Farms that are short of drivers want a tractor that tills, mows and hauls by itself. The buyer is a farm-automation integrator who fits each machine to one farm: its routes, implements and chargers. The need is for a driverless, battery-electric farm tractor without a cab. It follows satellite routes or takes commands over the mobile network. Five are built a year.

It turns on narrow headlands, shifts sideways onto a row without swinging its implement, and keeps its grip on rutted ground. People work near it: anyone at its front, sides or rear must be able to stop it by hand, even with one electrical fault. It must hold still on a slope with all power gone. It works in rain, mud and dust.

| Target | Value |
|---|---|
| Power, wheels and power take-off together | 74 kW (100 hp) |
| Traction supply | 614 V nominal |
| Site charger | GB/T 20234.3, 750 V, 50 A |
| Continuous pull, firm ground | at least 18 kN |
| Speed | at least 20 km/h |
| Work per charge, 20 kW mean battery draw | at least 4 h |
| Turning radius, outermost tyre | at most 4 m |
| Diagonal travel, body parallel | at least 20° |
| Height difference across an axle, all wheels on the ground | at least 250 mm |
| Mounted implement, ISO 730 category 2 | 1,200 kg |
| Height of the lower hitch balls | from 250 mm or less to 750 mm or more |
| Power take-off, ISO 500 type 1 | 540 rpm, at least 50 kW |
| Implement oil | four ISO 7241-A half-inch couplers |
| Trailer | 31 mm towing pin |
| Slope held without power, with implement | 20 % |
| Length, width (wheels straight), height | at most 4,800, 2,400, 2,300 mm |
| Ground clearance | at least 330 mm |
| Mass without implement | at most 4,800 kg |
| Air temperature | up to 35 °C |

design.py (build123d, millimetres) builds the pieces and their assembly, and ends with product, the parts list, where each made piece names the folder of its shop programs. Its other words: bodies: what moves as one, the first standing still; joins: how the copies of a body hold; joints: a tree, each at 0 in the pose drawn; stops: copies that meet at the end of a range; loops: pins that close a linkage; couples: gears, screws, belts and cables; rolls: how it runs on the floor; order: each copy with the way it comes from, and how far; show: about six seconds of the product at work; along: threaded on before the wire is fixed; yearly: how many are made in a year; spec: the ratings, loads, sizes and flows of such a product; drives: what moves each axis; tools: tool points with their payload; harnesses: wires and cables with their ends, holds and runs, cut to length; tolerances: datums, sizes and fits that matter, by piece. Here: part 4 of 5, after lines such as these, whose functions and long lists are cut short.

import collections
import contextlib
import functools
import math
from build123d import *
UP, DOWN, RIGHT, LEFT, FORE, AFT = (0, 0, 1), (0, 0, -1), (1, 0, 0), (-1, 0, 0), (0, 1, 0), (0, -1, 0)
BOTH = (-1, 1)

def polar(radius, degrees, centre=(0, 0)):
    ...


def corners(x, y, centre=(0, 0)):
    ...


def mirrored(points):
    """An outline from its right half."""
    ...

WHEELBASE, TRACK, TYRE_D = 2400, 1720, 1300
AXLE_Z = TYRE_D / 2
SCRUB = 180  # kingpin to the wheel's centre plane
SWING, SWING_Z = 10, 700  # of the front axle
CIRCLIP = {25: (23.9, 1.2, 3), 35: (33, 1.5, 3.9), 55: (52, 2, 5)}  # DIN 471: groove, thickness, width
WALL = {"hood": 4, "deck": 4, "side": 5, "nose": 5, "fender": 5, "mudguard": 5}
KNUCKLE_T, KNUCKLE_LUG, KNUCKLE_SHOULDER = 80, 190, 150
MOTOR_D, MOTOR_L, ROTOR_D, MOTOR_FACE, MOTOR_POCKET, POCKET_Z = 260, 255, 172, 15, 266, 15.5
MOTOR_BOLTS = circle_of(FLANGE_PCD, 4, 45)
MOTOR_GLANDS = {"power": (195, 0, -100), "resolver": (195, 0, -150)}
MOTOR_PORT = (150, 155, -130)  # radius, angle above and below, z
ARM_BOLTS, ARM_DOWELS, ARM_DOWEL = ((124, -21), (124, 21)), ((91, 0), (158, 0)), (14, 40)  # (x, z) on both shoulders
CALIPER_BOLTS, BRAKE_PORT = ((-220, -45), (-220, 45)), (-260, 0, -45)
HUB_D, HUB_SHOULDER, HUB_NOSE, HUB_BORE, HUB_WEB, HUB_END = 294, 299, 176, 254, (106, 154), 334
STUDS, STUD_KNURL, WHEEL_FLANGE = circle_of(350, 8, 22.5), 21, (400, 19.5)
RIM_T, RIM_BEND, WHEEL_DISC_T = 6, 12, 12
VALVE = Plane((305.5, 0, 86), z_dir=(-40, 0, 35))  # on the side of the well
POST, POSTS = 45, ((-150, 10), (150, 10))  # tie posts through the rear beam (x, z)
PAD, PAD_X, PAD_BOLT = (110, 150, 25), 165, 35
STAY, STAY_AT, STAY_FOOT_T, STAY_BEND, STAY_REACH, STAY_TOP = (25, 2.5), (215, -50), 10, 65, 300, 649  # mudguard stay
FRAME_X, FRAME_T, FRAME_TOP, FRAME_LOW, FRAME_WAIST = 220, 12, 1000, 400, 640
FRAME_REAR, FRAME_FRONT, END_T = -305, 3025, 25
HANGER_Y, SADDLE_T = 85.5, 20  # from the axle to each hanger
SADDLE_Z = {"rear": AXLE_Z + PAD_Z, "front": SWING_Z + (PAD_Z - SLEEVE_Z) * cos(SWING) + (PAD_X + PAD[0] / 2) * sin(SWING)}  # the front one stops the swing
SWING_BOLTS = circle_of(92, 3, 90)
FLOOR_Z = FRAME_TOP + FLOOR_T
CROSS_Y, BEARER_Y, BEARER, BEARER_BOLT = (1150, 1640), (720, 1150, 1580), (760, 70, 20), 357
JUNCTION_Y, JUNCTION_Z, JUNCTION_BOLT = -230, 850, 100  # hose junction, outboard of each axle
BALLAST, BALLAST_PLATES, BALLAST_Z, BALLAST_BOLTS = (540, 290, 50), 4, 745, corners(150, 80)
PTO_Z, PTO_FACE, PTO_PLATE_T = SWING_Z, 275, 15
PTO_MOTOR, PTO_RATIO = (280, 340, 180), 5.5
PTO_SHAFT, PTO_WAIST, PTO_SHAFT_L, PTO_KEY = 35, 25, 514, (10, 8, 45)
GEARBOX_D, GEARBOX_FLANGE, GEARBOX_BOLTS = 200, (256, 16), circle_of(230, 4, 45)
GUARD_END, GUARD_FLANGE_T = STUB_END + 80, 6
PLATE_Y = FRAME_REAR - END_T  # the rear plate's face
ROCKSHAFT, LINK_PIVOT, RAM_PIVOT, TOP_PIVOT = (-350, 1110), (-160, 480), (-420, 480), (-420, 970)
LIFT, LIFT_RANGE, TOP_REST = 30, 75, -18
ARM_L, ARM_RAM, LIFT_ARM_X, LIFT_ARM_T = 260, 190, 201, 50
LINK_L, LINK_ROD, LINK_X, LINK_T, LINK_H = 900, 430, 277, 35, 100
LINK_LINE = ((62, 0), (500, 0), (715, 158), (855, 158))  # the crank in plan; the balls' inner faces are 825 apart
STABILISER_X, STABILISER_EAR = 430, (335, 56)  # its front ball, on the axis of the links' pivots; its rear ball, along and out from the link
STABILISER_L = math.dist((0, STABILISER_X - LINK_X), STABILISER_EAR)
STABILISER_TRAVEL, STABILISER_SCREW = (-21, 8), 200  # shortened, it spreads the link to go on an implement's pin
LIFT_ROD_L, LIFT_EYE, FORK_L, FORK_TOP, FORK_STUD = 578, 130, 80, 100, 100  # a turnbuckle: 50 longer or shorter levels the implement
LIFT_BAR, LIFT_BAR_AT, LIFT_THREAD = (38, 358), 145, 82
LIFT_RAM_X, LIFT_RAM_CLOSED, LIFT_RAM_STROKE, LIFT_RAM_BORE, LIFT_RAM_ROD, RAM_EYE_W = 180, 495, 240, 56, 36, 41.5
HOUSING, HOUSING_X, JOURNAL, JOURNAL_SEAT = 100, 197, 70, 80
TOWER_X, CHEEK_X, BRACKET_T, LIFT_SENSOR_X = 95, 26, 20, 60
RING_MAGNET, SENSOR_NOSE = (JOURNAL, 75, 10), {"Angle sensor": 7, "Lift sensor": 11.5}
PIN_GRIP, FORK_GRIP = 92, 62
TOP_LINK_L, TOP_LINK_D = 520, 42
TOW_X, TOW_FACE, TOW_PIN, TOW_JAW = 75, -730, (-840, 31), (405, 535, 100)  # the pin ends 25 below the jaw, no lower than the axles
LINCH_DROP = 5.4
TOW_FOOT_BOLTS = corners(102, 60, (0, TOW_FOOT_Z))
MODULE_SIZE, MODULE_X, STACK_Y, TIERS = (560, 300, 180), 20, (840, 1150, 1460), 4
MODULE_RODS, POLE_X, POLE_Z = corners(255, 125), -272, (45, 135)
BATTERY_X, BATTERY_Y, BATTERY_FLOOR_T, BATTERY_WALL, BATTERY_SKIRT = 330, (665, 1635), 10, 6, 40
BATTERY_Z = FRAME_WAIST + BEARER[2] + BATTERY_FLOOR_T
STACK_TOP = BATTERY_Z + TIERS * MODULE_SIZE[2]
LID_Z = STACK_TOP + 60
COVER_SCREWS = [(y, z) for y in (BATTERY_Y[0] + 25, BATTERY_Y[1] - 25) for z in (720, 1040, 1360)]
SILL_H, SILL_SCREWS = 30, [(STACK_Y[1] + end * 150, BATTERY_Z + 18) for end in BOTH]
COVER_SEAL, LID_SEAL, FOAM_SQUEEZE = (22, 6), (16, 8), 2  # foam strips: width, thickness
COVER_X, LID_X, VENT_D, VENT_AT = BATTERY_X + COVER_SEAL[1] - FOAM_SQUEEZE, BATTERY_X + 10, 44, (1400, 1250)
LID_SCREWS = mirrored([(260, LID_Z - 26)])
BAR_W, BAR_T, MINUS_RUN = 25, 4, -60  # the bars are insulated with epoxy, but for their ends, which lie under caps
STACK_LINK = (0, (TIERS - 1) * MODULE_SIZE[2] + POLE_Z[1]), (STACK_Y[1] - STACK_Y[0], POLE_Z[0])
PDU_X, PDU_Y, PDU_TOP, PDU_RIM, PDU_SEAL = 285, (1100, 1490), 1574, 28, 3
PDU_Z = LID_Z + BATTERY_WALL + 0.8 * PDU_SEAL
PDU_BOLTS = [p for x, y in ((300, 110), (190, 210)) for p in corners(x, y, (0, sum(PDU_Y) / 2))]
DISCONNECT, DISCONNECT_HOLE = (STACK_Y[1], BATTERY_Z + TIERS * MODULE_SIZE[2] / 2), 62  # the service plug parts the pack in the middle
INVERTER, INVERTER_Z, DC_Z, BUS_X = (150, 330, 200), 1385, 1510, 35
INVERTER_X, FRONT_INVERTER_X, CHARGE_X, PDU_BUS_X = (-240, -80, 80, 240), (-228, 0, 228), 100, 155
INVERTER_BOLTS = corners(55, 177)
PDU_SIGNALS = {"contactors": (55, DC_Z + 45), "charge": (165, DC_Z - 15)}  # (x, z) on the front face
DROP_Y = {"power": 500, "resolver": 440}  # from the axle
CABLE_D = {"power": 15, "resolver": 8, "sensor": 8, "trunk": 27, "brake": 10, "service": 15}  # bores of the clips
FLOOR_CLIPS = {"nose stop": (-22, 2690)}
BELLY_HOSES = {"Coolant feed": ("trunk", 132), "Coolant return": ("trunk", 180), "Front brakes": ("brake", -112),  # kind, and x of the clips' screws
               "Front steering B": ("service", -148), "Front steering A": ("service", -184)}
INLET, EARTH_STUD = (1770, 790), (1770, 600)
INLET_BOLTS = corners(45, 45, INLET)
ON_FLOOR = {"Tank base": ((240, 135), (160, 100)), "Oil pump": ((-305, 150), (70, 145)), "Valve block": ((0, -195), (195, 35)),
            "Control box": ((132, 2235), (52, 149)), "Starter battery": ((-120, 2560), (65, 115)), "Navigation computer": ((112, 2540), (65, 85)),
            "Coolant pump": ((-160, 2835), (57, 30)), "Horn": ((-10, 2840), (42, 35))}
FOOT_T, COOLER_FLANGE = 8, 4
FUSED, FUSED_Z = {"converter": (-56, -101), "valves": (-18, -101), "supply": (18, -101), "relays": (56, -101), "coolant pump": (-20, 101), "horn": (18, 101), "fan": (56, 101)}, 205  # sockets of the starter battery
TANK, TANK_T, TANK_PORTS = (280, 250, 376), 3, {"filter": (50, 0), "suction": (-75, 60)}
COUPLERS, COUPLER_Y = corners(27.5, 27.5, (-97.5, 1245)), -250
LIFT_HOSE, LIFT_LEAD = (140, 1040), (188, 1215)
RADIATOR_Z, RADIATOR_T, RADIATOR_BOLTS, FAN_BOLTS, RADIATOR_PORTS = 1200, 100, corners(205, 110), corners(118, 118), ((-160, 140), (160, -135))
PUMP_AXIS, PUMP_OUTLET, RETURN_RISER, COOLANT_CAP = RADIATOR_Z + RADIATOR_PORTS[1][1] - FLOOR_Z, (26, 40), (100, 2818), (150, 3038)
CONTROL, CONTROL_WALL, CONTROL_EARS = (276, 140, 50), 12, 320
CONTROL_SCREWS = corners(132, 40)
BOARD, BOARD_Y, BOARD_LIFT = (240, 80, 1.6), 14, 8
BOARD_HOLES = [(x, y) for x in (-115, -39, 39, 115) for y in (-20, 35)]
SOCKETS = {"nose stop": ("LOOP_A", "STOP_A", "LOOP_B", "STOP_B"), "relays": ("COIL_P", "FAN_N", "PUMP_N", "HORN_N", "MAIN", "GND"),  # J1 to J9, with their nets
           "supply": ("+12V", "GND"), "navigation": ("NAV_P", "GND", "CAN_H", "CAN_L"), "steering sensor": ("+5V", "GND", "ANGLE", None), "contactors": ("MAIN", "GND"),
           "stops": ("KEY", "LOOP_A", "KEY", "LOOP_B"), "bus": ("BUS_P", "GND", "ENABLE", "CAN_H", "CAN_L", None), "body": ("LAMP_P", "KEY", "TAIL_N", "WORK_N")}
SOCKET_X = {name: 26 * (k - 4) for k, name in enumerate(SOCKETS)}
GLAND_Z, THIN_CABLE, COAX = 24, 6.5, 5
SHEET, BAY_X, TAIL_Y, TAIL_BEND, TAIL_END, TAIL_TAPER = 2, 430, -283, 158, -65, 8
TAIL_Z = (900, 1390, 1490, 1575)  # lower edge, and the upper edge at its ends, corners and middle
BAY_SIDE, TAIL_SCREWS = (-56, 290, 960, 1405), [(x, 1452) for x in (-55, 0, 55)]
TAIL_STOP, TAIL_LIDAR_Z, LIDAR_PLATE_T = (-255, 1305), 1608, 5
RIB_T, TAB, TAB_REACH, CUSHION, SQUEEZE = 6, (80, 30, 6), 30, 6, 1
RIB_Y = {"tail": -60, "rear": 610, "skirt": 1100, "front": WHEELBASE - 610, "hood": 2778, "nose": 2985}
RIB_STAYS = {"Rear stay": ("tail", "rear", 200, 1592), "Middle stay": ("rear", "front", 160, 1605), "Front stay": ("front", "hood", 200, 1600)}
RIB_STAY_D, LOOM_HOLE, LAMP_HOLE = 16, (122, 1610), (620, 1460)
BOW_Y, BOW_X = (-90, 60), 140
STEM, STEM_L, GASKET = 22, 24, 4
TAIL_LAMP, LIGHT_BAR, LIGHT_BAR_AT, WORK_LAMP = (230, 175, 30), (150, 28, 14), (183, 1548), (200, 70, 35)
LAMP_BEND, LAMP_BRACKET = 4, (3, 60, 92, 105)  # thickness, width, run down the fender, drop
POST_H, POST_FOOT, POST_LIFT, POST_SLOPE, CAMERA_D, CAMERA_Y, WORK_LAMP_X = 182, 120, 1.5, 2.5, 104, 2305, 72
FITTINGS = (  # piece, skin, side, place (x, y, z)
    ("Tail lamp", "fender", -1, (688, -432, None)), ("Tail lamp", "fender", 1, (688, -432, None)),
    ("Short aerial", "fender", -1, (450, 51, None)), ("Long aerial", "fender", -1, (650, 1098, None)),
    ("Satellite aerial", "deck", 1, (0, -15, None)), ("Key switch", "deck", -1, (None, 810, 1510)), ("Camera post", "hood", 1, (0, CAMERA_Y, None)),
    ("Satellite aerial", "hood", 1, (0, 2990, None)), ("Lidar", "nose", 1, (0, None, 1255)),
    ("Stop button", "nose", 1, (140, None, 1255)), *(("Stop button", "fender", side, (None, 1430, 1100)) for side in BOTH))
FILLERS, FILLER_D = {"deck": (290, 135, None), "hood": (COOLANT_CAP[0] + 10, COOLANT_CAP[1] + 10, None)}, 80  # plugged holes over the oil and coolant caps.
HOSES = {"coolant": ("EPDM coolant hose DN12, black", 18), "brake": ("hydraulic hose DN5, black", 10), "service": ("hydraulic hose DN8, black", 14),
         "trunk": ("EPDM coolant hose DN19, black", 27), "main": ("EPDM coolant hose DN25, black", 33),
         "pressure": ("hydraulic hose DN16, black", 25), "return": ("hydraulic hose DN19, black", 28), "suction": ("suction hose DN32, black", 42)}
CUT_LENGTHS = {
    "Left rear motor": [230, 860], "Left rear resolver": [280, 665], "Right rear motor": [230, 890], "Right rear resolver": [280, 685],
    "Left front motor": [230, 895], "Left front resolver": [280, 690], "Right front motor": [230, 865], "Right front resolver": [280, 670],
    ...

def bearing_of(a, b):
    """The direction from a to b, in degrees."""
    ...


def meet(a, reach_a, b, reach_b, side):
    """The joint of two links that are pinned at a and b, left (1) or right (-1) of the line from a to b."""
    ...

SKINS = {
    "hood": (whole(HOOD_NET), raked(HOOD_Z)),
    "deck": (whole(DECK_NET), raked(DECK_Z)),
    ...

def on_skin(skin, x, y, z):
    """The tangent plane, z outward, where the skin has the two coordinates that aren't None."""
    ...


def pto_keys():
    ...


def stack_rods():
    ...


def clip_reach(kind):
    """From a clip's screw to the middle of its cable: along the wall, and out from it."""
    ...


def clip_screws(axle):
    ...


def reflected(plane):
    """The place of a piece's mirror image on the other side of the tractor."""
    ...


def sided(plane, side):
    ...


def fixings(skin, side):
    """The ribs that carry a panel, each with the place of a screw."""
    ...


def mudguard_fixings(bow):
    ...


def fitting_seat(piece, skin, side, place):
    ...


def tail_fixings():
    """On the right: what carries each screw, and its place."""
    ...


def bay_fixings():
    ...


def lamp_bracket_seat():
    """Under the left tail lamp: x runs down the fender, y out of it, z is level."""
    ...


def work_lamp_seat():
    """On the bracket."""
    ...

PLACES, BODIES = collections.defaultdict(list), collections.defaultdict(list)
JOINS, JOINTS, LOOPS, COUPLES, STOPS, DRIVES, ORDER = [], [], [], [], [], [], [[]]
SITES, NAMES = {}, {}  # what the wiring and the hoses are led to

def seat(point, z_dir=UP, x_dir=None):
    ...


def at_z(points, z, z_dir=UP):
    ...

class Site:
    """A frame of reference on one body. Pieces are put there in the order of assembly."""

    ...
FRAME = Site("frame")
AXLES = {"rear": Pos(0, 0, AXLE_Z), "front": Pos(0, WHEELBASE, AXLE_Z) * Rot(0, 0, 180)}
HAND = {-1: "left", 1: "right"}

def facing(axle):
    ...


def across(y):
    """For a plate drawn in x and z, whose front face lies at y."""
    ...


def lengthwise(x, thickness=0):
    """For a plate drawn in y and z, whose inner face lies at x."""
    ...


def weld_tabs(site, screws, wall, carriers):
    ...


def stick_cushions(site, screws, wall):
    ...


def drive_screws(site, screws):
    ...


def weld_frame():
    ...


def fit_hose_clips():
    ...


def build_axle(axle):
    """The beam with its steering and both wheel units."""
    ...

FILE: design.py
def fit_axles():
    for y in (JUNCTION_Y, WHEELBASE - JUNCTION_Y):
        FRAME.put("Hose junction", Pos(0, y, FRAME_TOP), [(0, 0, -200), (0, -15, 0), (0, 0, -450)])
        FRAME.bolts(8, 16, [(side * JUNCTION_BOLT, y, FRAME_TOP - FOOT_T) for side in BOTH], DOWN, 650)
    for axle in AXLES:
        with FRAME.group(f"{axle} axle", DOWN, 600):
            build_axle(axle)
    FRAME.bolts(20, 40, [(*p, SADDLE_Z["rear"] + SADDLE_T) for p in corners(PAD_X, PAD_BOLT)], travel=120)
    FRAME.put("Post shim", [seat((x, -HANGER_Y, AXLE_Z + z), FORE) for x, z in POSTS], DOWN, 320)
    for end in BOTH:
        FRAME.put("Bolt M20x50", [seat((x, end * (HANGER_Y + END_T), AXLE_Z + z), (0, end, 0)) for x, z in POSTS], [(0, 70, 0), (0, 0, 450)] if end > 0 else AFT, 300)
    head = FRAME.moved(seat((0, WHEELBASE + HANGER_Y + END_T, SWING_Z), FORE, LEFT))
    head.fit("Swing pin", Location(), 800)
    head.bolts(12, 35, [(*p, 12) for p in SWING_BOLTS])
    head.fit("Grease nipple", Pos(0, 0, 12))
    for k in range(BALLAST_PLATES):
        FRAME.fit("Ballast", seat((0, FRAME_FRONT + END_T + k * BALLAST[2], BALLAST_Z), FORE))
    FRAME.bolts(20, 220, [(x, FRAME_FRONT + END_T + BALLAST_PLATES * BALLAST[2], BALLAST_Z + z) for x, z in BALLAST_BOLTS], FORE)


def fit_power_take_off():
    face, flange = (FRAME.moved(seat((0, y, PTO_Z), AFT)) for y in (PTO_FACE, PLATE_Y))
    rotor, stub = face.link("pto rotor", Location()), flange.link("pto", Location(), DOWN)
    motor = [face.lay("PTO motor"), rotor.lay("PTO motor rotor")]
    FRAME.bring(motor, [(0, 20, 0), (0, 0, 110), (0, 500, 0), (0, 0, 1100)])
    face.bolts(12, 35, [(*p, PTO_PLATE_T) for p in MOTOR_BOLTS])
    with rotor.group("pto shaft", UP, 680):
        start = rotor.moved(Pos(0, 0, -54.2))
        shaft = start.put("PTO shaft")
        start.put("PTO key", pto_keys(), RIGHT, 20, press=shaft)
        start.fit("Shaft buffer", Pos(0, 0, PTO_SHAFT_L), 20, glue=shaft)
    gears = [Site(rotor.body, flange.place).lay("PTO gearbox input"), stub.lay("PTO stub")]
    FRAME.bring([flange.lay("PTO gearbox"), *gears], [(0, -205, 0), (0, 0, 10), (600, 0, 0)])
    with flange.group("master shield", UP, 120):
        back = flange.put("Guard flange", Pos(0, 0, GEARBOX_FLANGE[1]))
        flange.put("PTO guard", Pos(0, 0, GEARBOX_FLANGE[1] + GUARD_FLANGE_T), UP, weld=back)
    flange.bolts(12, 40, [(*p, GEARBOX_FLANGE[1] + GUARD_FLANGE_T) for p in GEARBOX_BOLTS])
    COUPLES.append({"follows": rotor.body, "drive": stub.body, "ratio": -PTO_RATIO, "between": gears, "unit": True})
    DRIVES.append({"joint": stub.body, "by": motor, "rated": 1060, "peak": 1550, "speed": 3240})  # 60 kW at 540 rpm


def hitch_points(lift):
    """The pins (y, z) of the cylinder's rod, and of the lift rod's upper and lower end."""
    upper = polar(ARM_L, 180 - lift, ROCKSHAFT)
    return polar(ARM_RAM, 180 - lift, ROCKSHAFT), upper, meet(LINK_PIVOT, LINK_ROD, upper, LIFT_ROD_L, 1)


def aimed(x, start, end):
    """A frame on a hitch pin: x toward another pin, z along the pin to the left."""
    return seat((x, *start), LEFT, (0, end[0] - start[0], end[1] - start[1]))


def fit_hitch_pin(site, piece, size, grip, point, head, way=None):
    end = Site(site.body).moved(seat(point, head))
    pin = Site(site.body).put(piece, end.place, way or tuple(head), grip + 10)
    end.put(f"Circlip {size}", Pos(0, 0, -grip - CIRCLIP[size][1] - 0.35), DOWN, 10, clamp=pin)


def fit_stabiliser(link, side):
    front, rear = Vector(side * STABILISER_X, *LINK_PIVOT), Vector(link.point(*STABILISER_EAR))
    along, pin = (rear - front).normalized(), Vector(link.way(UP))
    tube = FRAME.link(f"{HAND[side]} stabiliser", seat(front, pin.cross(along), tuple(along)), RIGHT, "ball")
    screw = tube.link(f"{HAND[side]} spread", seat((STABILISER_L, 0, 0), FORE, LEFT), LEFT, "slide", range=list(STABILISER_TRAVEL))
    pair = JOINTS[-1]["holds_by"] = [screw.lay("Stabiliser screw"), tube.lay("Stabiliser tube")]
    screw.ball_on(link, (0, 0, 0))
    balls = [FRAME.lay("Stabiliser ball", seat(front, RIGHT)), link.lay("Stabiliser ball", Pos(*STABILISER_EAR))]
    link.bring(pair + balls, FORE)
    fit_hitch_pin(link, "Link pin", 25, PIN_GRIP, rear + pin * side * PIN_GRIP / 2, pin * side)
    STOPS.extend({"joint": screw.body, "at": end, "between": pair} for end in STABILISER_TRAVEL)

def fit_lower_link(rock, side, upper, lower):
    out, inward, along = (side, 0, 0), (-side, 0, 0), Vector(0, lower[0] - LINK_PIVOT[0], lower[1] - LINK_PIVOT[1])
    link = FRAME.link(f"{HAND[side]} lower link", seat((side * LINK_X, *LINK_PIVOT), along.cross(Vector(out)), tuple(along)), (0, -side, 0), "ball")
    with link.group(link.body, [(110, 0, 0), (0, 40, 0), (700, 0, 0)]):
        bar = link.put("Lower link")
        link.put("Link ear", [Pos(0, 0, z) for z in (-PIN_GRIP / 2, PIN_GRIP / 2 - BRACKET_T)], FORE, weld=bar)
        link.put("Ball end", seat((LINK_L, LINK_LINE[-1][1], 0), FORE), RIGHT, weld=bar)
        joint = [site.lay(piece, seat((0, 0, 0), FORE)) for site, piece in ((link, "Link joint"), (Site(FRAME.body, link.place), "Link joint ball"))]
        link.bring(joint, LEFT)
        JOINS.append([joint[0], bar, "weld"])
        fit_stabiliser(link, side)
    fit_hitch_pin(FRAME, "Cylinder pin", 35, PIN_GRIP, (side * (LINK_X - PIN_GRIP / 2), *LINK_PIVOT), inward, [(-side * 160, 0, 0), (0, 0, -300)])
    fit_hitch_pin(FRAME, "Link pin", 25, PIN_GRIP, (side * (STABILISER_X + PIN_GRIP / 2), *LINK_PIVOT), out)

    strut = Site(link.body).link(f"{HAND[side]} lift rod", aimed(side * LINK_X, lower, upper))
    strut.ball_on(rock, (LIFT_ROD_L, 0, 0))
    with strut.group(strut.body, [(130, 0, 0), (0, 0, -side * 30), (520, 0, 0)]):
        strut.fit("Fork stud", seat((FORK_TOP, 0, 0), RIGHT), weld=strut.put("Lift fork", Rot(90, 0, 0)))
        sleeve, top = strut.fit("Lift rod", seat((LIFT_BAR_AT, 0, 0), RIGHT)), LIFT_BAR_AT + LIFT_BAR[1]
        strut.fit("Levelling handle", seat((top - 30, LIFT_BAR[0] / -2, 0), AFT), weld=sleeve)
        strut.fit("Jam nut", seat((top, 0, 0), RIGHT))
        end = strut.moved(Pos(LIFT_ROD_L, 0) * Rot(0, 0, 180))
        end.bring([end.lay("Lift eye"), Site(rock.body, end.place).lay("Lift eye ball")], LEFT)
    Site(rock.body).put("Rod spacer", seat((side * (LIFT_ARM_X + LIFT_ARM_T), *upper), out), UP)
    fit_hitch_pin(rock, "Link pin", 25, PIN_GRIP, (side * LIFT_ARM_X, *upper), inward)
    fit_hitch_pin(link, "Fork pin", 25, FORK_GRIP, (side * (LINK_X + FORK_GRIP / 2), *lower), out)


def fit_hitch():
    ram_pin, upper, lower = hitch_points(LIFT)
    housing = "Rockshaft housing-1"
    FRAME.fit("Rockshaft bush", seat((HOUSING_X, *ROCKSHAFT), RIGHT), press=housing)
    rock = FRAME.link("lift", aimed(0, ROCKSHAFT, upper), range=[-LIFT_RANGE, 0])
    with rock.group("rockshaft", UP, 500):
        shaft = rock.put("Rockshaft")
        rock.put("Ring magnet", Pos(0, 0, -LIFT_SENSOR_X - RING_MAGNET[2] / 2), DOWN, 210, glue=shaft)
    FRAME.fit("Rockshaft bush", seat((-HOUSING_X, *ROCKSHAFT), LEFT), 120, press=housing)
    top = ROCKSHAFT[1] + HOUSING / 2
    FRAME.fit("Grease nipple", Pos(0, ROCKSHAFT[0], top))
    NAMES["lift", "sensor"] = FRAME.fit("Lift sensor", Pos(LIFT_SENSOR_X, ROCKSHAFT[0], top))

    for side in BOTH:
        out, arms = (side, 0, 0), Site(rock.body)
        arms.put("Lift arm", aimed(side * (LIFT_ARM_X + LIFT_ARM_T / 2) + LIFT_ARM_T / 2, ROCKSHAFT, upper), out)
        arms.fit("End washer", seat((side * (LIFT_ARM_X + LIFT_ARM_T), *ROCKSHAFT), out))
        arms.bolts(16, 35, [(side * (LIFT_ARM_X + LIFT_ARM_T + 10), *ROCKSHAFT)], out)

        barrel = FRAME.link(f"{HAND[side]} lift cylinder", aimed(side * LIFT_RAM_X, RAM_PIVOT, ram_pin))
        rod = barrel.link(f"{HAND[side]} lift ram", Pos(math.dist(RAM_PIVOT, ram_pin), 0), RIGHT, "slide")
        rod.pinned_to(rock, (0, 0, 0), UP)
        cylinder = [barrel.lay("Lift cylinder"), rod.lay("Lift cylinder rod")]
        FRAME.bring(cylinder, AFT, 300)
        fit_hitch_pin(FRAME, "Cylinder pin", 35, PIN_GRIP, (side * (LIFT_RAM_X + PIN_GRIP / 2), *RAM_PIVOT), out)
        fit_hitch_pin(rock, "Cylinder pin", 35, PIN_GRIP, (side * (LIFT_ARM_X + LIFT_ARM_T), *ram_pin), out)
        fit_lower_link(rock, side, upper, lower)
    # Both cylinders lift, at 120 and 160 bar on their shortest lever, and their valves hold; only the right one is named
    DRIVES.append({"joint": rock.body, "by": cylinder, "rated": 8900, "peak": 11900, "speed": 20, "brake": True})

    with FRAME.group("tow bracket", AFT, 150):
        base = FRAME.put("Tow foot", across(PLATE_Y))
        cheeks = FRAME.put("Tow cheek", [lengthwise(side * (TOW_X - BRACKET_T), BRACKET_T) for side in BOTH], AFT, weld=base)
        JOINS.append([FRAME.put("Tow plate", across(TOW_FACE + END_T), AFT, weld=cheeks[0]), cheeks[1], "weld"])
        FRAME.put("Tow jaw", lengthwise(0), AFT, weld="Tow plate-1")
    FRAME.bolts(20, 50, [(x, PLATE_Y - END_T, z) for x, z in TOW_FOOT_BOLTS], AFT)
    FRAME.fit("Tow pin", Pos(0, TOW_PIN[0], TOW_JAW[1]), 160)
    keeper = FRAME.moved(seat((TOW_PIN[1] / 2 + 0.3, TOW_PIN[0], TOW_JAW[0] - LINCH_DROP), RIGHT, DOWN))
    keeper.bring([keeper.lay("Linch pin"), keeper.lay("Linch ring")], UP)

    upright = 180 - bearing_of(TOP_PIVOT, ROCKSHAFT) - math.degrees(math.asin((HOUSING + TOP_LINK_D) / 2 / math.dist(TOP_PIVOT, ROCKSHAFT))) - TOP_REST
    link = FRAME.link("top link", aimed(0, TOP_PIVOT, polar(1, 180 - TOP_REST, TOP_PIVOT)), range=[0, upright], holds_by="load")
    link.put("Top link", come=(0.4, 1, 0), travel=120)
    fit_hitch_pin(FRAME, "Link pin", 25, PIN_GRIP, (PIN_GRIP / 2, *TOP_PIVOT), RIGHT)
    STOPS.extend({"joint": link.body, "at": at, "between": ["Top link-1", stop]} for at, stop in ((0, "Top link hook-1"), (upright, housing)))


def build_battery():
    floor = FRAME.put("Battery floor", Pos(0, 0, BATTERY_Z - BATTERY_FLOOR_T))
    walls = FRAME.put("Battery wall", [Pos(0, y, BATTERY_Z) * Rot(0, 0, turn) for y, turn in zip(BATTERY_Y, (0, 180))], UP, weld=floor)
    sills = FRAME.put("Battery sill", [lengthwise(side * (BATTERY_X - BATTERY_WALL), BATTERY_WALL) for side in BOTH], UP, 800, weld=floor)
    JOINS.extend([sill, wall, "weld"] for sill in sills for wall in walls)
    FRAME.put("Stack rod", at_z(stack_rods(), STACK_TOP + 15), UP, 800)
    modules = [FRAME.put("Battery module", [Pos(MODULE_X, y, BATTERY_Z + tier * MODULE_SIZE[2]) for y in STACK_Y], UP, 800) for tier in range(TIERS)]
    FRAME.put("Nut M10", at_z(stack_rods(), STACK_TOP), UP)
    with FRAME.group("battery lid", UP):
        FRAME.put("Lid seal", Pos(0, 0, LID_Z), DOWN, glue=FRAME.put("Battery lid", seat((0, STACK_Y[1], LID_Z), RIGHT)))
    for y, out in zip(BATTERY_Y, BOTH):
        FRAME.bolts(6, 12, [(x, y + out * BATTERY_WALL, z) for x, z in LID_SCREWS], (0, out, 0))
    FRAME.fit("Distribution gasket", Pos(0, 0, LID_Z + BATTERY_WALL))
    FRAME.put("Distribution unit", come=UP)
    FRAME.bolts(6, 16, [(*p, PDU_Z + 5) for p in PDU_BOLTS])
    bar = lambda y, z=0: seat((POLE_X - BAR_T, y, BATTERY_Z + z), RIGHT)
    joints = [(y, tier) for y in STACK_Y for tier in range(TIERS) if tier < TIERS - 1 or y == STACK_Y[-1]]
    joints.remove((DISCONNECT[0], TIERS // 2 - 1))
    FRAME.fit("Service disconnect", seat((POLE_X, *DISCONNECT), LEFT, AFT))  # its plug stays out until the covers are on
    FRAME.put("Module link", [bar(y, tier * MODULE_SIZE[2] + POLE_Z[1]) for y, tier in joints], LEFT)
    for k, y in enumerate(STACK_Y[:-1]):
        pads = [FRAME.put("Bar pad", bar(y + share * STACK_LINK[1][0], STACK_LINK[0][1] + share * (STACK_LINK[1][1] - STACK_LINK[0][1])) * Pos(0, 0, BAR_T), LEFT, glue=module)
                for share, module in ((1 / 3, modules[2][k]), (2 / 3, modules[1][k + 1]))]
        link = FRAME.put("Stack link", bar(y), LEFT)
        JOINS.extend([link, pad, "glue"] for pad in pads)
    pads = [FRAME.put("Bar pad", seat((POLE_X, STACK_Y[0] + MINUS_RUN, BATTERY_Z + (tier + 0.5) * MODULE_SIZE[2]), RIGHT), LEFT, glue=modules[tier][0]) for tier in (1, 3)]
    minus = FRAME.put("Minus bar", bar(STACK_Y[0]), LEFT)
    JOINS.extend([minus, pad, "glue"] for pad in pads)
    poles = [(y, BATTERY_Z + tier * MODULE_SIZE[2] + z) for y in STACK_Y for tier in range(TIERS) for z in POLE_Z] + [(y, STACK_TOP + POLE_Z[0]) for y in STACK_Y[1:]]
    bolts = FRAME.bolts(8, 16, [(POLE_X - BAR_T, *p) for p in poles], LEFT, 80)
    FRAME.put("Pole cap", [seat((POLE_X - BAR_T, *p), LEFT) for p in poles], LEFT, press=bolts)
    for side in BOTH:
        out = (side, 0, 0)
        with FRAME.group(f"{HAND[side]} battery cover", out):
            cover = FRAME.put("Battery cover" if side > 0 else "Terminal cover", lengthwise(side * COVER_X, SHEET))
            FRAME.put("Cover seal", lengthwise(side * (COVER_X - COVER_SEAL[1]), COVER_SEAL[1]), (-side, 0, 0), glue=cover)
            FRAME.fit("Battery vent", seat((side * COVER_X, *VENT_AT), out), 10, press=cover)
            if side < 0:
                FRAME.fit(f"Grommet {DISCONNECT_HOLE}", seat((-COVER_X, *DISCONNECT), out), 10, press=cover)
        FRAME.bolts(6, 12, [(side * (COVER_X + SHEET), *p) for p in COVER_SCREWS + SILL_SCREWS], out)


def on_floor(unit, turn=0):
    return FRAME.moved(Pos(*ON_FLOOR[unit][0], FLOOR_Z) * Rot(0, 0, turn))


def bolt_down(unit):
    FRAME.bolts(8, 16, [(*p, FLOOR_Z + FOOT_T) for p in corners(*ON_FLOOR[unit][1], ON_FLOOR[unit][0])])


def fit_equipment():
    with FRAME.group("battery", UP, 1100):
        build_battery()
    FRAME.bolts(12, 30, [(side * BEARER_BOLT, y, BATTERY_Z) for side in BOTH for y in BEARER_Y])
    for rib, out, places in (("rear", -1, INVERTER_X), ("front", 1, FRONT_INVERTER_X)):
        for x in places:
            back = FRAME.moved(seat((x, RIB_Y[rib] + out * RIB_T / 2, INVERTER_Z), (0, out, 0), (-out, 0, 0)))
            NAMES[rib, x] = back.fit({0: "Converter", INVERTER_X[2]: "PTO inverter"}.get(x, "Inverter"), Location(), 300)
            back.bolts(6, 12, [(*p, 5) for p in INVERTER_BOLTS])
        FRAME.put("Grommet 44", [seat((x, RIB_Y[rib] - RIB_T / 2, z), FORE) for x, z in mirrored([LOOM_HOLE])], FORE, 20, press=f"{rib.title()} rib-1")

    for piece, out, bolts in (("Radiator", 1, RADIATOR_BOLTS), ("Fan", -1, FAN_BOLTS)):
        face = FRAME.moved(seat((0, RIB_Y["nose"] + out * RIB_T / 2, RADIATOR_Z), (0, out, 0), (-out, 0, 0)))
        face.bring([face.lay(piece)] + ([face.link("fan", Location()).lay("Fan wheel")] if out < 0 else []), UP, 35)
        face.bolts(6, 10, [(*p, COOLER_FLANGE) for p in bolts], travel=80)

    tank = on_floor("Tank base")
    with tank.group("oil tank", UP, 700):
        base = tank.put("Tank base")
        walls = [tank.put("Tank wall", Pos(0, 0, FOOT_T) * Rot(0, 0, turn), UP, 400, weld=base) for turn in (0, 180)]
        lid = tank.put("Tank top", Pos(0, 0, FOOT_T + TANK[2]), UP, weld=walls[0])
        JOINS.extend([[*walls, "weld"], [lid, walls[1], "weld"]])
        for piece, port in zip(("Return filter", "Suction strainer"), TANK_PORTS.values()):
            mouth = tank.moved(Pos(*port, 2 * FOOT_T + TANK[2]))
            mouth.fit(piece, Location(), 380)
            mouth.bolts(8, 16, [(side * 46, 0, FOOT_T) for side in BOTH])
    box = on_floor("Control box", -90)
    with box.group("controller", UP, 100):
        box.put("Control box")
        posts = [(x, BOARD_Y + y) for x, y in BOARD_HOLES]
        box.put("Board spacer", at_z(posts, FOOT_T + 2), UP)
        box.put("Controller board", Pos(0, BOARD_Y, FOOT_T + 2 + BOARD_LIFT), UP)
        box.put("Board screw", at_z(posts, FOOT_T + 2 + BOARD_LIFT + BOARD[2]), UP)
        box.put("Cable gland", [seat((x, -CONTROL[1] / 2, GLAND_Z), AFT) for x in SOCKET_X.values()], AFT, 20)
    for unit in ON_FLOOR:
        if unit not in PLACES:
            on_floor(unit).fit(unit, Location(), 700)
        bolt_down(unit)

    FRAME.fit("Charge inlet", seat((FRAME_X, *INLET), RIGHT))
    FRAME.bolts(6, 12, [(FRAME_X + 5, *p) for p in INLET_BOLTS], RIGHT)
    NAMES["earth stud"], = FRAME.bolts(8, 16, [(FRAME_X + 1.5, *EARTH_STUD)], RIGHT)  # on a spot that is masked from paint
    for axle in AXLES:
        for kind, screw in clip_screws(axle).items():
            for side in BOTH if kind in DROP_Y else [-1]:
                wall = FRAME.moved(seat((side * FRAME_X, *screw), (side, 0, 0)))
                NAMES[axle, side, kind] = wall.fit(f"Cable clip {CABLE_D[kind]}", Location(), 30)
                wall.bolts(6, 12, [(0, 0, 1.6)])
    for cable, screw in FLOOR_CLIPS.items():
        NAMES[cable, "clip"] = FRAME.fit("Cable clip 8", Pos(*screw, FLOOR_Z), 700)
        FRAME.bolts(6, 12, [(*screw, FLOOR_Z + 1.6)], travel=700)
    for stay, (first, second, x, z) in RIB_STAYS.items():
        places = [seat((side * x, RIB_Y[first] + RIB_T / 2, z), FORE) for side in BOTH]
        if stay == "Front stay":
            bridge = Pos(0, CAMERA_Y, z + RIB_STAY_D / 2)
            with FRAME.group("post bridge", UP, 120):
                FRAME.put(stay, places, DOWN, weld=FRAME.put("Post bridge", bridge))
        else:
            FRAME.put(stay, places, UP, 120)
        for rib, out in ((first, -1), (second, 1)):
            FRAME.bolts(8, 16, [(side * x, RIB_Y[rib] + out * RIB_T / 2, z) for side in BOTH], (0, out, 0))
    NAMES["last fitting"] = FRAME.fit("Grommet 44", bridge, 20, press="Post bridge-1")
    box.fit("Control gasket", Pos(0, 0, CONTROL[2]))
    box.fit("Control lid", Pos(0, 0, CONTROL[2] + 1.6))
    box.bolts(6, 16, [(*p, CONTROL[2] + 5.6) for p in CONTROL_SCREWS])


def fit_stem(piece, plane, wall, under=0):
    """A fitting through a panel; under: what lies between the inner gasket and the nut."""
    hole = FRAME.moved(seat(plane.origin, plane.z_dir, tuple(Vector(UP).cross(plane.z_dir))) if piece == "Tail lamp" else plane.location)
    if piece == "Camera post":
        hole.fit("Post gasket", Location(), 20, glue="Hood-1")
    else:
        hole.fit("Gasket", Pos(0, 0, -SQUEEZE), 20)
    name = hole.fit(piece, Pos(0, 0, GASKET - SQUEEZE), 40)
    depth = wall + GASKET - SQUEEZE + 2 * (piece == "Camera post")
    hole.put("Gasket", Pos(0, 0, -depth), DOWN, 25)
    if under:
        bracket = FRAME.moved(lamp_bracket_seat().location)
        with hole.group("work lamp", DOWN, 40):
            bracket.put("Lamp bracket")
            fit_stem("Work lamp", Plane(bracket.place * work_lamp_seat().location), under)
    hole.fit("Post sleeve" if piece == "Camera post" else "Panel nut", seat((0, 0, -depth - under), DOWN), 25)
    return name


def fit_panel(piece, skin, sides, come, travel):
    screws = [screw for side in sides for screw in fixings(skin, side)]
    stick_cushions(FRAME, screws, WALL[skin])
    with FRAME.group(piece.lower(), come, travel):
        panel = FRAME.put(piece, (reflected(SKINS[skin][1]) if sides == [-1] else SKINS[skin][1]).location)
        if skin == "fender":
            FRAME.put(piece.replace("fender", "arch trim"), come=(sides[0], 0, 0), glue=panel)
        for fitting in FITTINGS:
            if fitting[1] == skin and fitting[2] in sides:
                name = NAMES[fitting[:3]] = fit_stem(fitting[0], fitting_seat(*fitting), WALL[skin], LAMP_BRACKET[0] * (fitting == FITTINGS[0]))
                if fitting[0] == "Camera post":
                    SITES[name].fit("Camera", Pos(0, 0, POST_H))
    drive_screws(FRAME, screws)
    if skin in FILLERS:
        FRAME.fit("Filler plug", sided(on_skin(skin, *FILLERS[skin]), 1).location, 30, press=panel)


def fit_shell():
    screws = [(carrier, sided(screw, side)) for side in BOTH for carrier, screw in tail_fixings()]
    stick_cushions(FRAME, screws, SHEET)
    panel = FRAME.put("Tail panel", come=UP, travel=750)
    FRAME.put("Edge trim", [Pos(side * BAY_X, TAIL_Y, TAIL_Z[0]) * Rot(0, 0, 45 * side - 45) for side in BOTH], DOWN, 20, press=panel)
    FRAME.put("Lidar plate", across(TAIL_Y + SHEET + LIDAR_PLATE_T), FORE, 30)
    FRAME.put("Tail screw", [seat((x, TAIL_Y, z), AFT) for x, z in TAIL_SCREWS], AFT, 20)
    NAMES["Lidar", "tail", 1] = fit_stem("Lidar", Plane(seat((0, TAIL_Y + SHEET, TAIL_LIDAR_Z), AFT)), LIDAR_PLATE_T)
    NAMES["Stop button", "tail", -1] = fit_stem("Stop button", Plane(seat((TAIL_STOP[0], TAIL_Y, TAIL_STOP[1]), AFT)), SHEET)
    drive_screws(FRAME, screws)
    FRAME.fit("Grommet 18", seat((LIFT_LEAD[0], TAIL_Y + SHEET, LIFT_LEAD[1]), AFT), 10, press=panel)
    for x, z in mirrored([LIGHT_BAR_AT])[::-1]:
        fit_stem("Light bar", Plane(seat((x, TAIL_Y, z), AFT)), SHEET)
    couplers = FRAME.put("Coupler", [seat((x, COUPLER_Y, z), AFT) for x, z in COUPLERS], AFT)
    FRAME.put("Dust cap", [seat((x, COUPLER_Y - 80, z), AFT) for x, z in COUPLERS], AFT, press=couplers)
    for side in BOTH:
        screws = [(carrier, sided(screw, side)) for carrier, screw in bay_fixings()]
        stick_cushions(FRAME, screws, SHEET)
        FRAME.put("Bay side", lengthwise(side * (BAY_X - SHEET), SHEET), (side, 0, 0), 400)
        drive_screws(FRAME, screws)
    fit_panel("Nose", "nose", BOTH, tuple(SKINS["nose"][1].z_dir), 300)
    for side in BOTH:
        fit_panel(f"{HAND[side].title()} side panel", "side", [side], (side, 0, 0.2), 200)
        fit_panel(f"{HAND[side].title()} fender", "fender", [side], (side, 0, 0.3), 600)
    fit_panel("Rear deck", "deck", BOTH, UP, 300)
    fit_panel("Hood", "hood", BOTH, tuple(SKINS["hood"][1].z_dir), 400)


def fit_wheels():
    face = HUB_WEB[1] + WHEEL_FLANGE[1] - SCRUB
    for axle in AXLES:
        for side in BOTH:
            corner = f"{HAND[side]} {axle}"
            if axle == "front":
                fit_mudguard(SITES[f"{corner} kingpin"], corner, -side)
            wheel = SITES[f"{corner} wheel"].moved(Pos(0, 0, SCRUB))
            with wheel.group(f"{corner} tyre", UP, 400):
                rim = wheel.put("Rim")
                wheel.put("Wheel disc", Pos(0, 0, face), UP, 200, weld=rim)
                wheel.put("Tyre valve", VALVE.location, tuple(-VALVE.z_dir), 50)
                NAMES[corner, "tyre"] = wheel.put("Tyre", seat((0, 0, 0), (0, 0, side)), "opened", press=rim)  # its beads are levered over a flange, and air seats them
            wheel.put("Wheel nut", at_z(STUDS, face + WHEEL_DISC_T), UP, 40)


def fit_mudguard(knuckle, corner, up):
    guard = knuckle.moved(seat((0, 0, SCRUB), (0, up, 0), (-up, 0, 0)))
    screws = [(y, screw) for y in BOW_Y for screw in mudguard_fixings(y)]
    with knuckle.group(f"{corner} mudguard", [(300, 0, 0), (0, 0, 600)]):
        foot_ = knuckle.put("Stay foot", seat((0, up * (KNUCKLE_SHOULDER + STAY_FOOT_T / 2), 0), AFT))
        stay = knuckle.fit("Mudguard stay", seat((STAY_AT[0], up * (KNUCKLE_SHOULDER + STAY_FOOT_T), STAY_AT[1]), (0, up, 0), UP), weld=foot_)
        bows = {y: guard.put("Mudguard bow", seat((0, y, 0), (0, up, 0), (-up, 0, 0)), FORE, 200, weld=stay) for y in BOW_Y}
        knuckle.fit("Tube plug", Pos(STAY_AT[0], up * STAY_TOP, STAY_AT[1] + STAY_REACH), press=stay)
        weld_tabs(guard, screws, WALL["mudguard"], bows)
        stick_cushions(guard, screws, WALL["mudguard"])
        guard.put("Mudguard", come=UP)
        drive_screws(guard, screws)
    knuckle.bolts(16, 35, [(x, up * (KNUCKLE_SHOULDER + STAY_FOOT_T), z) for x, z in ARM_BOLTS], (0, up, 0), 150)


weld_frame()
fit_hose_clips()
fit_axles()
fit_power_take_off()
fit_hitch()
fit_equipment()
fit_shell()
fit_wheels()


# ---------------------------------------------------------------- wiring

HARNESSES = []
WHEELS = [f"{HAND[side]} {axle}" for axle in AXLES for side in BOTH]
COLOURS = ("brown", "white", "blue", "black", "grey", "pink", "violet", "orange")
RESOLVER_NETS = ("REF+", "REF-", "SIN+", "SIN-", "COS+", "COS-", "NTC+", "NTC-")
PDU, VALVES, COMPUTER = "Distribution unit-1", "Valve block-1", "Navigation computer-1"
JUNCTIONS = {"rear": "Hose junction-1", "front": "Hose junction-2"}


def socket(copy, by, point, out, **words):
    return {"on": copy, "by": by, "at": SITES[copy].point(*point), "out": SITES[copy].way(out), "keyed": "label", **words}


def stem_socket(copy, by="M12 4"):
    return socket(copy, by, (0, 0, -STEM_L), DOWN)


def inverter_socket(copy, by, kind, **words):
    return socket(copy, by, (0, -INVERTER[1] / 2 - 10, RIB_Y["rear"] - RIB_T / 2 - DROP_Y[kind]), AFT, **words)


def clipped(copy, kind):
    x, z = clip_reach(kind)
    return {"by": copy, "at": SITES[copy].point(x, 0, z), "along": SITES[copy].way(FORE)}


def tied(stay, side, y, radius=4, clock=180):
    """A cable tie on a stay: on its inner side, or above (clock 90) or below it (270)."""
    x, z = polar(RIB_STAY_D / 2 + radius, clock, RIB_STAYS[stay][2:])
    return {"tie": f"{stay}-{(side + 3) // 2}", "at": [side * x, y, z], "along": FORE}


def grommet(side, rib, dx, dz):
    return side * (LOOM_HOLE[0] + dx), RIB_Y[rib], LOOM_HOLE[1] + dz


def fused(name, by="Deutsch 2", **words):
    x, y = FUSED[name]
    return socket("Starter battery-1", by, (x, y, FUSED_Z), (0, y, 0), **words)


def pdu_signal(name, by):
    x, z = PDU_SIGNALS[name]
    return socket(PDU, by, (x, PDU_Y[1] + 15, z), FORE)


def from_board(name):
    """A header of the controller board, and the gland in front of it."""
    number = list(SOCKETS).index(name) + 1
    gland = f"Cable gland-{number}"
    return ({"board": "Controller board-1", "ref": f"J{number}", "out": SITES[gland].way(UP), "fitted_in_place": True, "keyed": "label"},
            {"by": gland, "at": SITES[gland].point(0, 0, 12), "along": SITES[gland].way(UP)})


def harness(name, nodes, runs, **words):
    """nodes: ends and holds by name; runs: their names in turn, with the points that the fitter leads the run through."""
    lengths = iter(CUT_LENGTHS.get(name, ()))
    ends = {key: node for key, node in nodes.items() if "out" in node or "board" in node or node.get("by") == "splice"}
    runs = [[item for stop in run[:-1] for item in ([stop, next(lengths, 0)] if isinstance(stop, str) else [list(stop)])] + [run[-1]] for run in runs]
    HARNESSES.append({"name": name, "after": NAMES["last fitting"], "ends": ends, "holds": {key: node for key, node in nodes.items() if key not in ends},
                      "runs": runs, **words})


def cable(name, kind, nets, amps, *way, **words):
    """A harness of one cable, wired pin to pin. amps: those of its first cores; the others carry signals."""
    keys = ["from", *(f"hold {k}" for k in range(1, len(way) - 1)), "to"]
    cores = [[net, str(k + 1), str(k + 1), "green-yellow" if net == "PE" else COLOURS[k], amps[k] if k < len(amps) else 0.05] for k, net in enumerate(nets) if net]
    harness(name, {key: stop for key, stop in zip(keys, way) if isinstance(stop, dict)}, [[key if isinstance(stop, dict) else stop for key, stop in zip(keys, way)]],
            cables=[{"kind": kind, "from": "from", "to": "to", **({"cores": cores} if cores else {}), **words}])


def power_plug(section, pins):
    return {"by": f"M40 {pins}"} if section <= 16 else {"by": f"heavy-duty {pins}", "amps": 125, "row": RIGHT}


def wire_motor(name, inverter, section, amps, power, resolver):
    phases = [*(f"{name} {phase}" for phase in "UVW"), "PE"]
    cable(f"{name} motor", f"4x{section} screened {'robot' if section <= 16 else 'silicone'} cable, orange", phases, [amps] * 3,
          inverter_socket(inverter, kind="power", **power_plug(section, 4)), *power)
    cable(f"{name} resolver", "8x0.34 screened robot cable", [f"{name} {net}" for net in RESOLVER_NETS], [], inverter_socket(inverter, "M12 8", "resolver"), *resolver)


def wire_drives():
    feeds = [("Oil pump", "rear", INVERTER_X[1], 6, 27), ("PTO", "rear", INVERTER_X[2], 35, 108), ("Converter", "front", 0, 6, 1.5)]
    for axle, row in (("rear", INVERTER_X), ("front", FRONT_INVERTER_X)):
        for side in BOTH:
            corner, x = f"{HAND[side]} {axle}", side * row[-1]
            loop = lambda kind, *points: [clipped(NAMES[axle, side, kind], kind), *(SITES[axle].point(side * facing(axle) * x, y, z) for x, y, z in points),
                                          socket(NAMES[corner, "motor"], "lead", Vector(MOTOR_GLANDS[kind]) - Vector(0, 0, MOTOR_FACE), RIGHT)]
            wire_motor(corner.capitalize(), NAMES[axle, x], 6, 29, loop("power", (250, 500, 0), (420, 470, -110)), loop("resolver", (250, 440, 70), (380, 390, -30)))
            feeds.append((corner.capitalize(), axle, x, 10, 31))
    for name, rib, x, section, amps in feeds:
        y, out = (PDU_Y[0] - 15, AFT) if rib == "rear" else (PDU_Y[1] + 15, FORE)
        cable(f"{name} feed", f"2x{section} screened silicone cable, orange", ("HV+", "HV-"), [amps] * 2,
              socket(PDU, point=(x, y, DC_Z), out=out, fitted_in_place=True, **power_plug(section, 2)), socket(NAMES[rib, x], "lead", (0, DC_Z - INVERTER_Z, -20), DOWN))
    wire_motor("PTO", NAMES["rear", INVERTER_X[2]], 35, 100, *([socket("PTO motor-1", "lead", (INVERTER_X[2], 170, PTO_FACE - y), FORE)] for y in DROP_Y.values()))
    wire_motor("Oil pump", NAMES["rear", INVERTER_X[1]], 6, 25, [(-72, 410, 1032), (-90, 300, 1036), socket("Oil pump-1", "lead", (123, 100, 34), RIGHT)],
               [(-130, 380, 1085), (-270, 360, 1150), socket("Oil pump-1", "lead", (0, 137, 160), FORE)])
    cable("Interlock", "2x0.5 cable", ("HVIL_OUT", "HVIL_IN"), [], socket(PDU, "M12 4", (-PDU_X - 5, DISCONNECT[0], DC_Z), LEFT), (-372, DISCONNECT[0], 1440),
          socket("Service disconnect-1", "lead", (0, DISCONNECT_HOLE / 2 - 2.8, 82), FORE))


def wire_inlet():
    lead = lambda point, out: socket("Charge inlet-1", "lead", point, out)
    cable("Charge lead", "3x16 screened cable, orange", ("CHARGE+", "CHARGE-", "PE"), [50, 50], socket(PDU, "M40 3", (CHARGE_X, PDU_Y[1] + 15, DC_Z), FORE),
          (130, 1730, 1380), (255, 1755, 1050), lead((0, 70, 35), FORE))
    cable("Charge signals", "6x0.5 screened cable", ("S+", "S-", "CC1", "CC2", "A+", "A-"), [], pdu_signal("charge", "M12 8"),
          (200, 1680, 1420), (245, 1715, 1050), lead((-28, 60, 20), FORE))
    harness("Earth lead", {"inlet": lead((0, -60, 16), AFT), "stud": {"on": NAMES["earth stud"], "by": "ring M8", "at": [FRAME_X, *EARTH_STUD], "out": UP, "row": RIGHT}},
            [["inlet", "stud"]], wires=[["PE", "inlet.1", "stud.1", "16 mm2 green-yellow"]])


def wire_bus():
    def ports(rib, x):
        return [socket(NAMES[rib, x], "M12 5", (side * BUS_X, DC_Z - INVERTER_Z, INVERTER[2] + 10), UP) for side in (1, -1)]

    ends = [None, *(port for x in FRONT_INVERTER_X for port in ports("front", x)),
            *(socket(PDU, "M12 5", (PDU_BUS_X, y + 15 * out, DC_Z + 45), (0, out, 0)) for y, out in zip(PDU_Y[::-1], (1, -1))),
            *(port for x in INVERTER_X[::-1] for port in ports("rear", x)), socket(VALVES, "M12 5", (-140, 25, 300), FORE)]
    hole = lambda rib: grommet(1, rib, -8, -8)
    ways = {4: [(200, 2100, 1550), (125, 2020, 1590), hole("front")], 5: [hole("rear"), (130, 380, 1572), (220, 290, 1545)]}
    for k, (first, last) in enumerate(zip(ends[::2], ends[1::2]), 1):
        cable(f"Bus {k}", "5x0.5 screened cable", SOCKETS["bus"], [2.5, 2.5, 0.2], *([first] if first else from_board("bus")), *ways.get(k, []), last)


def wire_controller():
    def run(name, kind, amps, *way):
        cable(name.capitalize(), kind, SOCKETS[name], [amps] * 2, *from_board(name), *way, d=THIN_CABLE)

    heavy = {"amps": 25, "mm2": 4}  # Deutsch DTP
    run("supply", "2x2.5 cable", 10, (-60, 2290, 1090), (-100, 2350, 1200), fused("supply", **heavy))
    run("relays", "6x0.5 cable", 0.5, (-30, 2315, 1090), (-60, 2360, 1200), fused("relays", "Deutsch 6"))
    cable("Converter output", "2x16 cable", SOCKETS["supply"], [48, 48], inverter_socket(NAMES["front", 0], "M40 2", "power"), (-60, 2000, 1040), (-165, 2200, 1130),
          fused("converter", "SB50", row=UP))
    cable("Fan", "2x4 cable", ("FAN_P", "GND"), [15, 15], fused("fan", **heavy), socket("Fan-1", "lead", (0, -50, 62), AFT))
    cable("Coolant pump", "2x2.5 cable", ("PUMP_P", "GND"), [10, 10], fused("coolant pump", **heavy), socket("Coolant pump-1", "lead", (0, -20, PUMP_AXIS + 42), UP))
    cable("Horn", "2x1 cable", ("HORN_P", "GND"), [3, 3], fused("horn"), (-70, 2790, 1150), socket("Horn-1", "lead", (-28, 0, 48), UP))
    under = lambda stay, y: tied(stay, -1, y, 5, 270)
    cable("Valve supply", "2x4 cable", ("VALVE_P", "GND"), [10, 10], fused("valves", **heavy), (-190, 2300, 1400), under("Front stay", 2080), grommet(-1, "front", -2, -9),
          under("Middle stay", 1580), under("Middle stay", 1190), under("Middle stay", 820), grommet(-1, "rear", -2, -9), under("Rear stay", 300), (-150, 80, 1450),
          socket(VALVES, "Deutsch 2", (-40, 25, 300), FORE, **heavy))
    run("navigation", "4x0.75 screened cable", 4.3, (-25, 2285, 1100), (30, 2430, 1220), socket(COMPUTER, "M12 power 4", (-35, -48, 88), UP))
    run("contactors", "2x0.75 cable", 0.5, (-40, 2205, 1150), (100, 2190, 1560), tied("Front stay", 1, 2040, 4, 90), grommet(1, "front", -6, 8), pdu_signal("contactors", "M12 4"))
    run("nose stop", "4x0.75 cable", 0.06, clipped(NAMES["nose stop", "clip"], "sensor"), (30, RIB_Y["hood"], 1150), (60, RIB_Y["nose"], 1420), (85, 3110, 1380),
        stem_socket(NAMES["Stop button", "nose", 1]))
    sensor = lambda key: socket(NAMES[key, "sensor"], "lead", (28, 0, 14), RIGHT)
    run("steering sensor", "3x0.75 screened robot cable", 0.02, (-228, 1998, 1080), clipped(NAMES["front", -1, "sensor"], "sensor"), (-300, 2100, 790), (-480, 2270, 900), sensor("front"))
    nets = lambda name: [f"{name} {net}" for net in ("5V", "0V", "signal")]
    cable("Rear steering sensor", "3x0.75 screened robot cable", nets("rear"), [], socket(VALVES, "M12 4", (-85, 25, 300), FORE), (-170, 250, 1280), (-260, 400, 1060),
          clipped(NAMES["rear", -1, "sensor"], "sensor"), (-260, 280, 810), (-420, 90, 930), sensor("rear"), d=THIN_CABLE)
    cable("Lift sensor", "3x0.34 screened cable", nets("lift"), [], socket(VALVES, "M12 4", (-30, -10, 320), UP), (70, -200, 1440), (200, -190, 1320), (LIFT_LEAD[0], TAIL_Y, LIFT_LEAD[1]), (135, -345, 1190), sensor("lift"))
    HARNESSES[-1]["after"] = "Grommet 18-1"
    data = lambda y: socket(COMPUTER, "M12 8", (-35, y, 88), UP, fitted_in_place=True)
    cable("Camera", "Cat6 cable", (), [], data(-16), *((0, CAMERA_Y, z) for z in (1480, 1580, 1720, 1840)), stem_socket("Camera-1", "lead"), d=6)
    cable("Lidar", "Cat6 cable", (), [], data(48), (40, RIB_Y["hood"], 1400), (0, RIB_Y["nose"], 1430), (0, 3110, 1375), stem_socket(NAMES["Lidar", "nose", 1], "M12 8"), d=6)
    over = lambda stay, y: tied(stay, -1, y, 3, 90)
    cable("Rear lidar", "Cat6 cable", (), [], data(16), (40, 2500, 1400), (-130, 2220, 1570), over("Front stay", 2040), grommet(-1, "front", -6, 9), over("Middle stay", 1610),
          over("Middle stay", 1220), over("Middle stay", 790), grommet(-1, "rear", -6, 9), over("Rear stay", 340), (-50, RIB_Y["tail"], 1550),
          stem_socket(NAMES["Lidar", "tail", 1], "M12 8"), d=6)


def wire_stops():
    """Both channels run through the left, the tail and the right button in turn."""
    under = lambda stay, y: tied(stay, 1, y, 5, 270)
    nets = [SOCKETS["stops"][::2], ("LEFT_A", "LEFT_B"), ("TAIL_A", "TAIL_B"), SOCKETS["stops"][1::2]]
    buttons = {"left": ("fender", -1), "tail": ("tail", -1), "right": ("fender", 1)}
    header, gland = from_board("stops")

    def lead(end, *links):
        return {"kind": "4x0.75 cable", "d": THIN_CABLE, "from": "splice", "to": end,
                "cores": [[nets[links[k % 2]][k // 2], str(2 * links[k % 2] + k // 2 + 1), str(k + 1), COLOURS[k], 0.06] for k in range(4)]}

    harness("Stop loom",
            {"board": header, "gland": gland, "front": under("Front stay", 2080), "middle": under("Middle stay", 1580), "saddle": under("Middle stay", 1190),
             "splice": {"by": "splice", "at": tied("Middle stay", 1, 1030, 12, 270)["at"], "along": FORE}, "fork": tied("Middle stay", 1, 860, 7, 270), "rear": under("Rear stay", 330),
             "cross": tied("Middle stay", -1, 900, 4, 0)} | {name: stem_socket(NAMES[("Stop button", *place)]) for name, place in buttons.items()},
            [["board", "gland", (-35, 2180, 1150), (130, 2190, 1500), "front", grommet(1, "front", 6, -8), "middle", "saddle", "splice", "fork", grommet(1, "rear", 6, -8), "rear",
              (-100, 120, 1520), (-220, RIB_Y["tail"], 1400), "tail"],
             ["fork", (250, 780, 1560), (372, 860, 1440), (520, 1150, 1200), "right"], ["fork", (0, 760, 1560), (-165, 800, 1570), "cross", (-300, 1030, 1550), (-375, 1070, 1430), (-520, 1200, 1200), "left"]],
            cables=[lead("board", 0, 3), *(lead(name, k, k + 1) for k, name in enumerate(buttons))])

def wire_body():
    aerial = lambda y: socket(COMPUTER, "SMA", (-70, y, 88), UP)
    hole = lambda side, rib: grommet(side, rib, 8, 4)
    stations = {"front": ("Front stay", 2000), "middle": ("Middle stay", 1550), "saddle": ("Middle stay", 1050), "rear": ("Rear stay", 380), "tail": ("Rear stay", 160)}
    spine = lambda side, radius: {name: tied(stay, side, y, radius) for name, (stay, y) in stations.items()}
    trunk = lambda side: ["front", hole(side, "front"), "middle", "saddle", hole(side, "rear"), "rear"]
    cable("Front aerial", "RG58 coax", (), [], aerial(45), (20, RIB_Y["hood"], 1490), stem_socket("Satellite aerial-2", "SMA"), d=COAX)
    harness("Aerial loom",
            spine(-1, 6) | {"gather": tied("Front stay", -1, 2230, 6), "radio": aerial(-45), "modem": aerial(-15), "receiver": aerial(15),
                         "long": stem_socket("Long aerial-1", "SMA"), "short": stem_socket("Short aerial-1", "SMA"), "satellite": stem_socket("Satellite aerial-1", "SMA")},
            [["radio", "gather", *trunk(-1), "tail", "satellite"], ["modem", "gather"], ["receiver", "gather"],
             ["saddle", (-300, 960, 1560), (-365, 980, 1440), (-480, 1050, 1330), "long"], ["tail", (-310, 70, 1500), (-390, 55, 1420), "short"]],
            cables=[{"kind": "RG58 coax", "d": COAX, "from": a, "to": b} for a, b in (("radio", "long"), ("modem", "short"), ("receiver", "satellite"))])
    ties, inline = spine(1, 4), {"by": "Deutsch 4", "at": [142, 930, 1605]}
    nets, amps = SOCKETS["body"], [2, 0.1, 0.9, 1]
    cable("Body lead", "4x0.75 cable", nets, amps, *from_board("body"), (-30, 2125, 1150), (150, 2140, 1500),
          ties["front"], hole(1, "front"), ties["middle"], ties["saddle"], inline | {"out": FORE, "mates": "Lamp loom.plug"}, d=THIN_CABLE)

    # Each load lies between the first net and the one that is numbered here.
    loads = {"key": ("Key switch-1", 2), "left bar": ("Light bar-1", 3), "right bar": ("Light bar-2", 3),
             "left tail": ("Tail lamp-1", 3), "right tail": ("Tail lamp-2", 3), "work": ("Work lamp-1", 4)}
    core = lambda number, pin: [nets[number - 1], str(number), str(pin), COLOURS[pin - 1], amps[number - 1]]
    wing = lambda side: {"tie": "Tail rib-1", "at": [side * LAMP_HOLE[0], RIB_Y["tail"] - RIB_T / 2 - 5, LAMP_HOLE[1] - 22], "along": RIGHT}
    window = lambda x: (x, RIB_Y["tail"], 1530)
    harness("Lamp loom",
            {"plug": inline | {"out": AFT, "mates": "Body lead.to"}, "fork": tied("Middle stay", 1, 800, 5), "rear": ties["rear"], "tail": tied("Rear stay", 1, 160, 7),
             "splice": {"by": "splice", "at": tied("Rear stay", 1, 270, 7)["at"], "along": FORE}, "left wing": wing(-1), "right wing": wing(1)}
            | {name: stem_socket(copy) for name, (copy, _) in loads.items()},
            [["plug", "fork", hole(1, "rear"), "rear", "splice", "tail", window(150), "right bar"], ["fork", (0, 720, 1575), (-270, 790, 1545), "key"],
             ["tail", window(-110), "left bar"], ["tail", window(195), (330, -85, 1470), "right wing", (720, -200, 1380), "right tail"],
             ["tail", (-60, 20, 1545), window(-190), (-330, -95, 1480), "left wing", (-730, -200, 1390), "left tail"], ["left wing", (-690, -200, 1370), (-620, -400, 1260), "work"]],
            cables=[{"kind": "3x0.75 cable", "d": 5.8, "from": "plug", "to": "splice", "cores": [core(number, number) for number in (1, 3, 4)]},
                    *({"kind": "2x0.5 cable", "d": 4.4, "from": "plug" if name == "key" else "splice", "to": name, "cores": [core(1, 1), core(number, 3)]}
                      for name, (_, number) in loads.items())])


# ---------------------------------------------------------------- hoses

def port(copy, point, out, site=FRAME):
    return {"on": copy, "by": "fitting", "at": site.point(*point), "out": site.way(out)}


def hose(name, kind, *way, after=None):
    cable(name, HOSES[kind][0], (), [], *way, d=HOSES[kind][1])
    HARNESSES[-1]["after"] = after or NAMES["last fitting"]


def junction_port(axle, x, z, way):
    """On the front (way 1) or rear face of a hose junction."""
    y = JUNCTION_Y if axle == "rear" else WHEELBASE - JUNCTION_Y
    return port(JUNCTIONS[axle], (x, y + 45 * way, z), (0, way, 0))


def valve_port(x, z=1060):
    return port(VALVES, (x, ON_FLOOR["Valve block"][0][1] + 30, z), FORE)


def belly(name):
    """Down the back of the motor plate, and forward under the battery."""
    first, *others = (clipped(copy, BELLY_HOSES[name][0]) for copy in NAMES[name, "clips"])
    return [first, (first["at"][0], 280, 500), *others]


def lay_wheel_hoses():
    for axle in AXLES:
        chassis = FRAME.moved(AXLES[axle] * Pos(0, 0, -AXLE_Z))
        for side in BOTH:
            corner = f"{HAND[side * facing(axle)]} {axle}"
            knuckle, name = SITES[f"{corner} kingpin"], corner.capitalize()
            start = lambda dy: port(JUNCTIONS[axle], (side * 85, JUNCTION_Y + dy, JUNCTION_Z), (side, 0, 0), chassis)
            jacket = lambda up: port(NAMES[corner, "motor"], (*polar(MOTOR_PORT[0], side * up * MOTOR_PORT[1]), MOTOR_PORT[2]), (*polar(1, side * up * MOTOR_PORT[1]), 0), knuckle)
            hose(f"{name} coolant return", "coolant", start(28), jacket(1))
            hose(f"{name} coolant feed", "coolant", start(-28), chassis.point(side * 340, JUNCTION_Y - 50, 700), jacket(-1))
            hose(f"{name} brake", "brake", start(0), port(NAMES[corner, "caliper"], BRAKE_PORT, DOWN, knuckle))
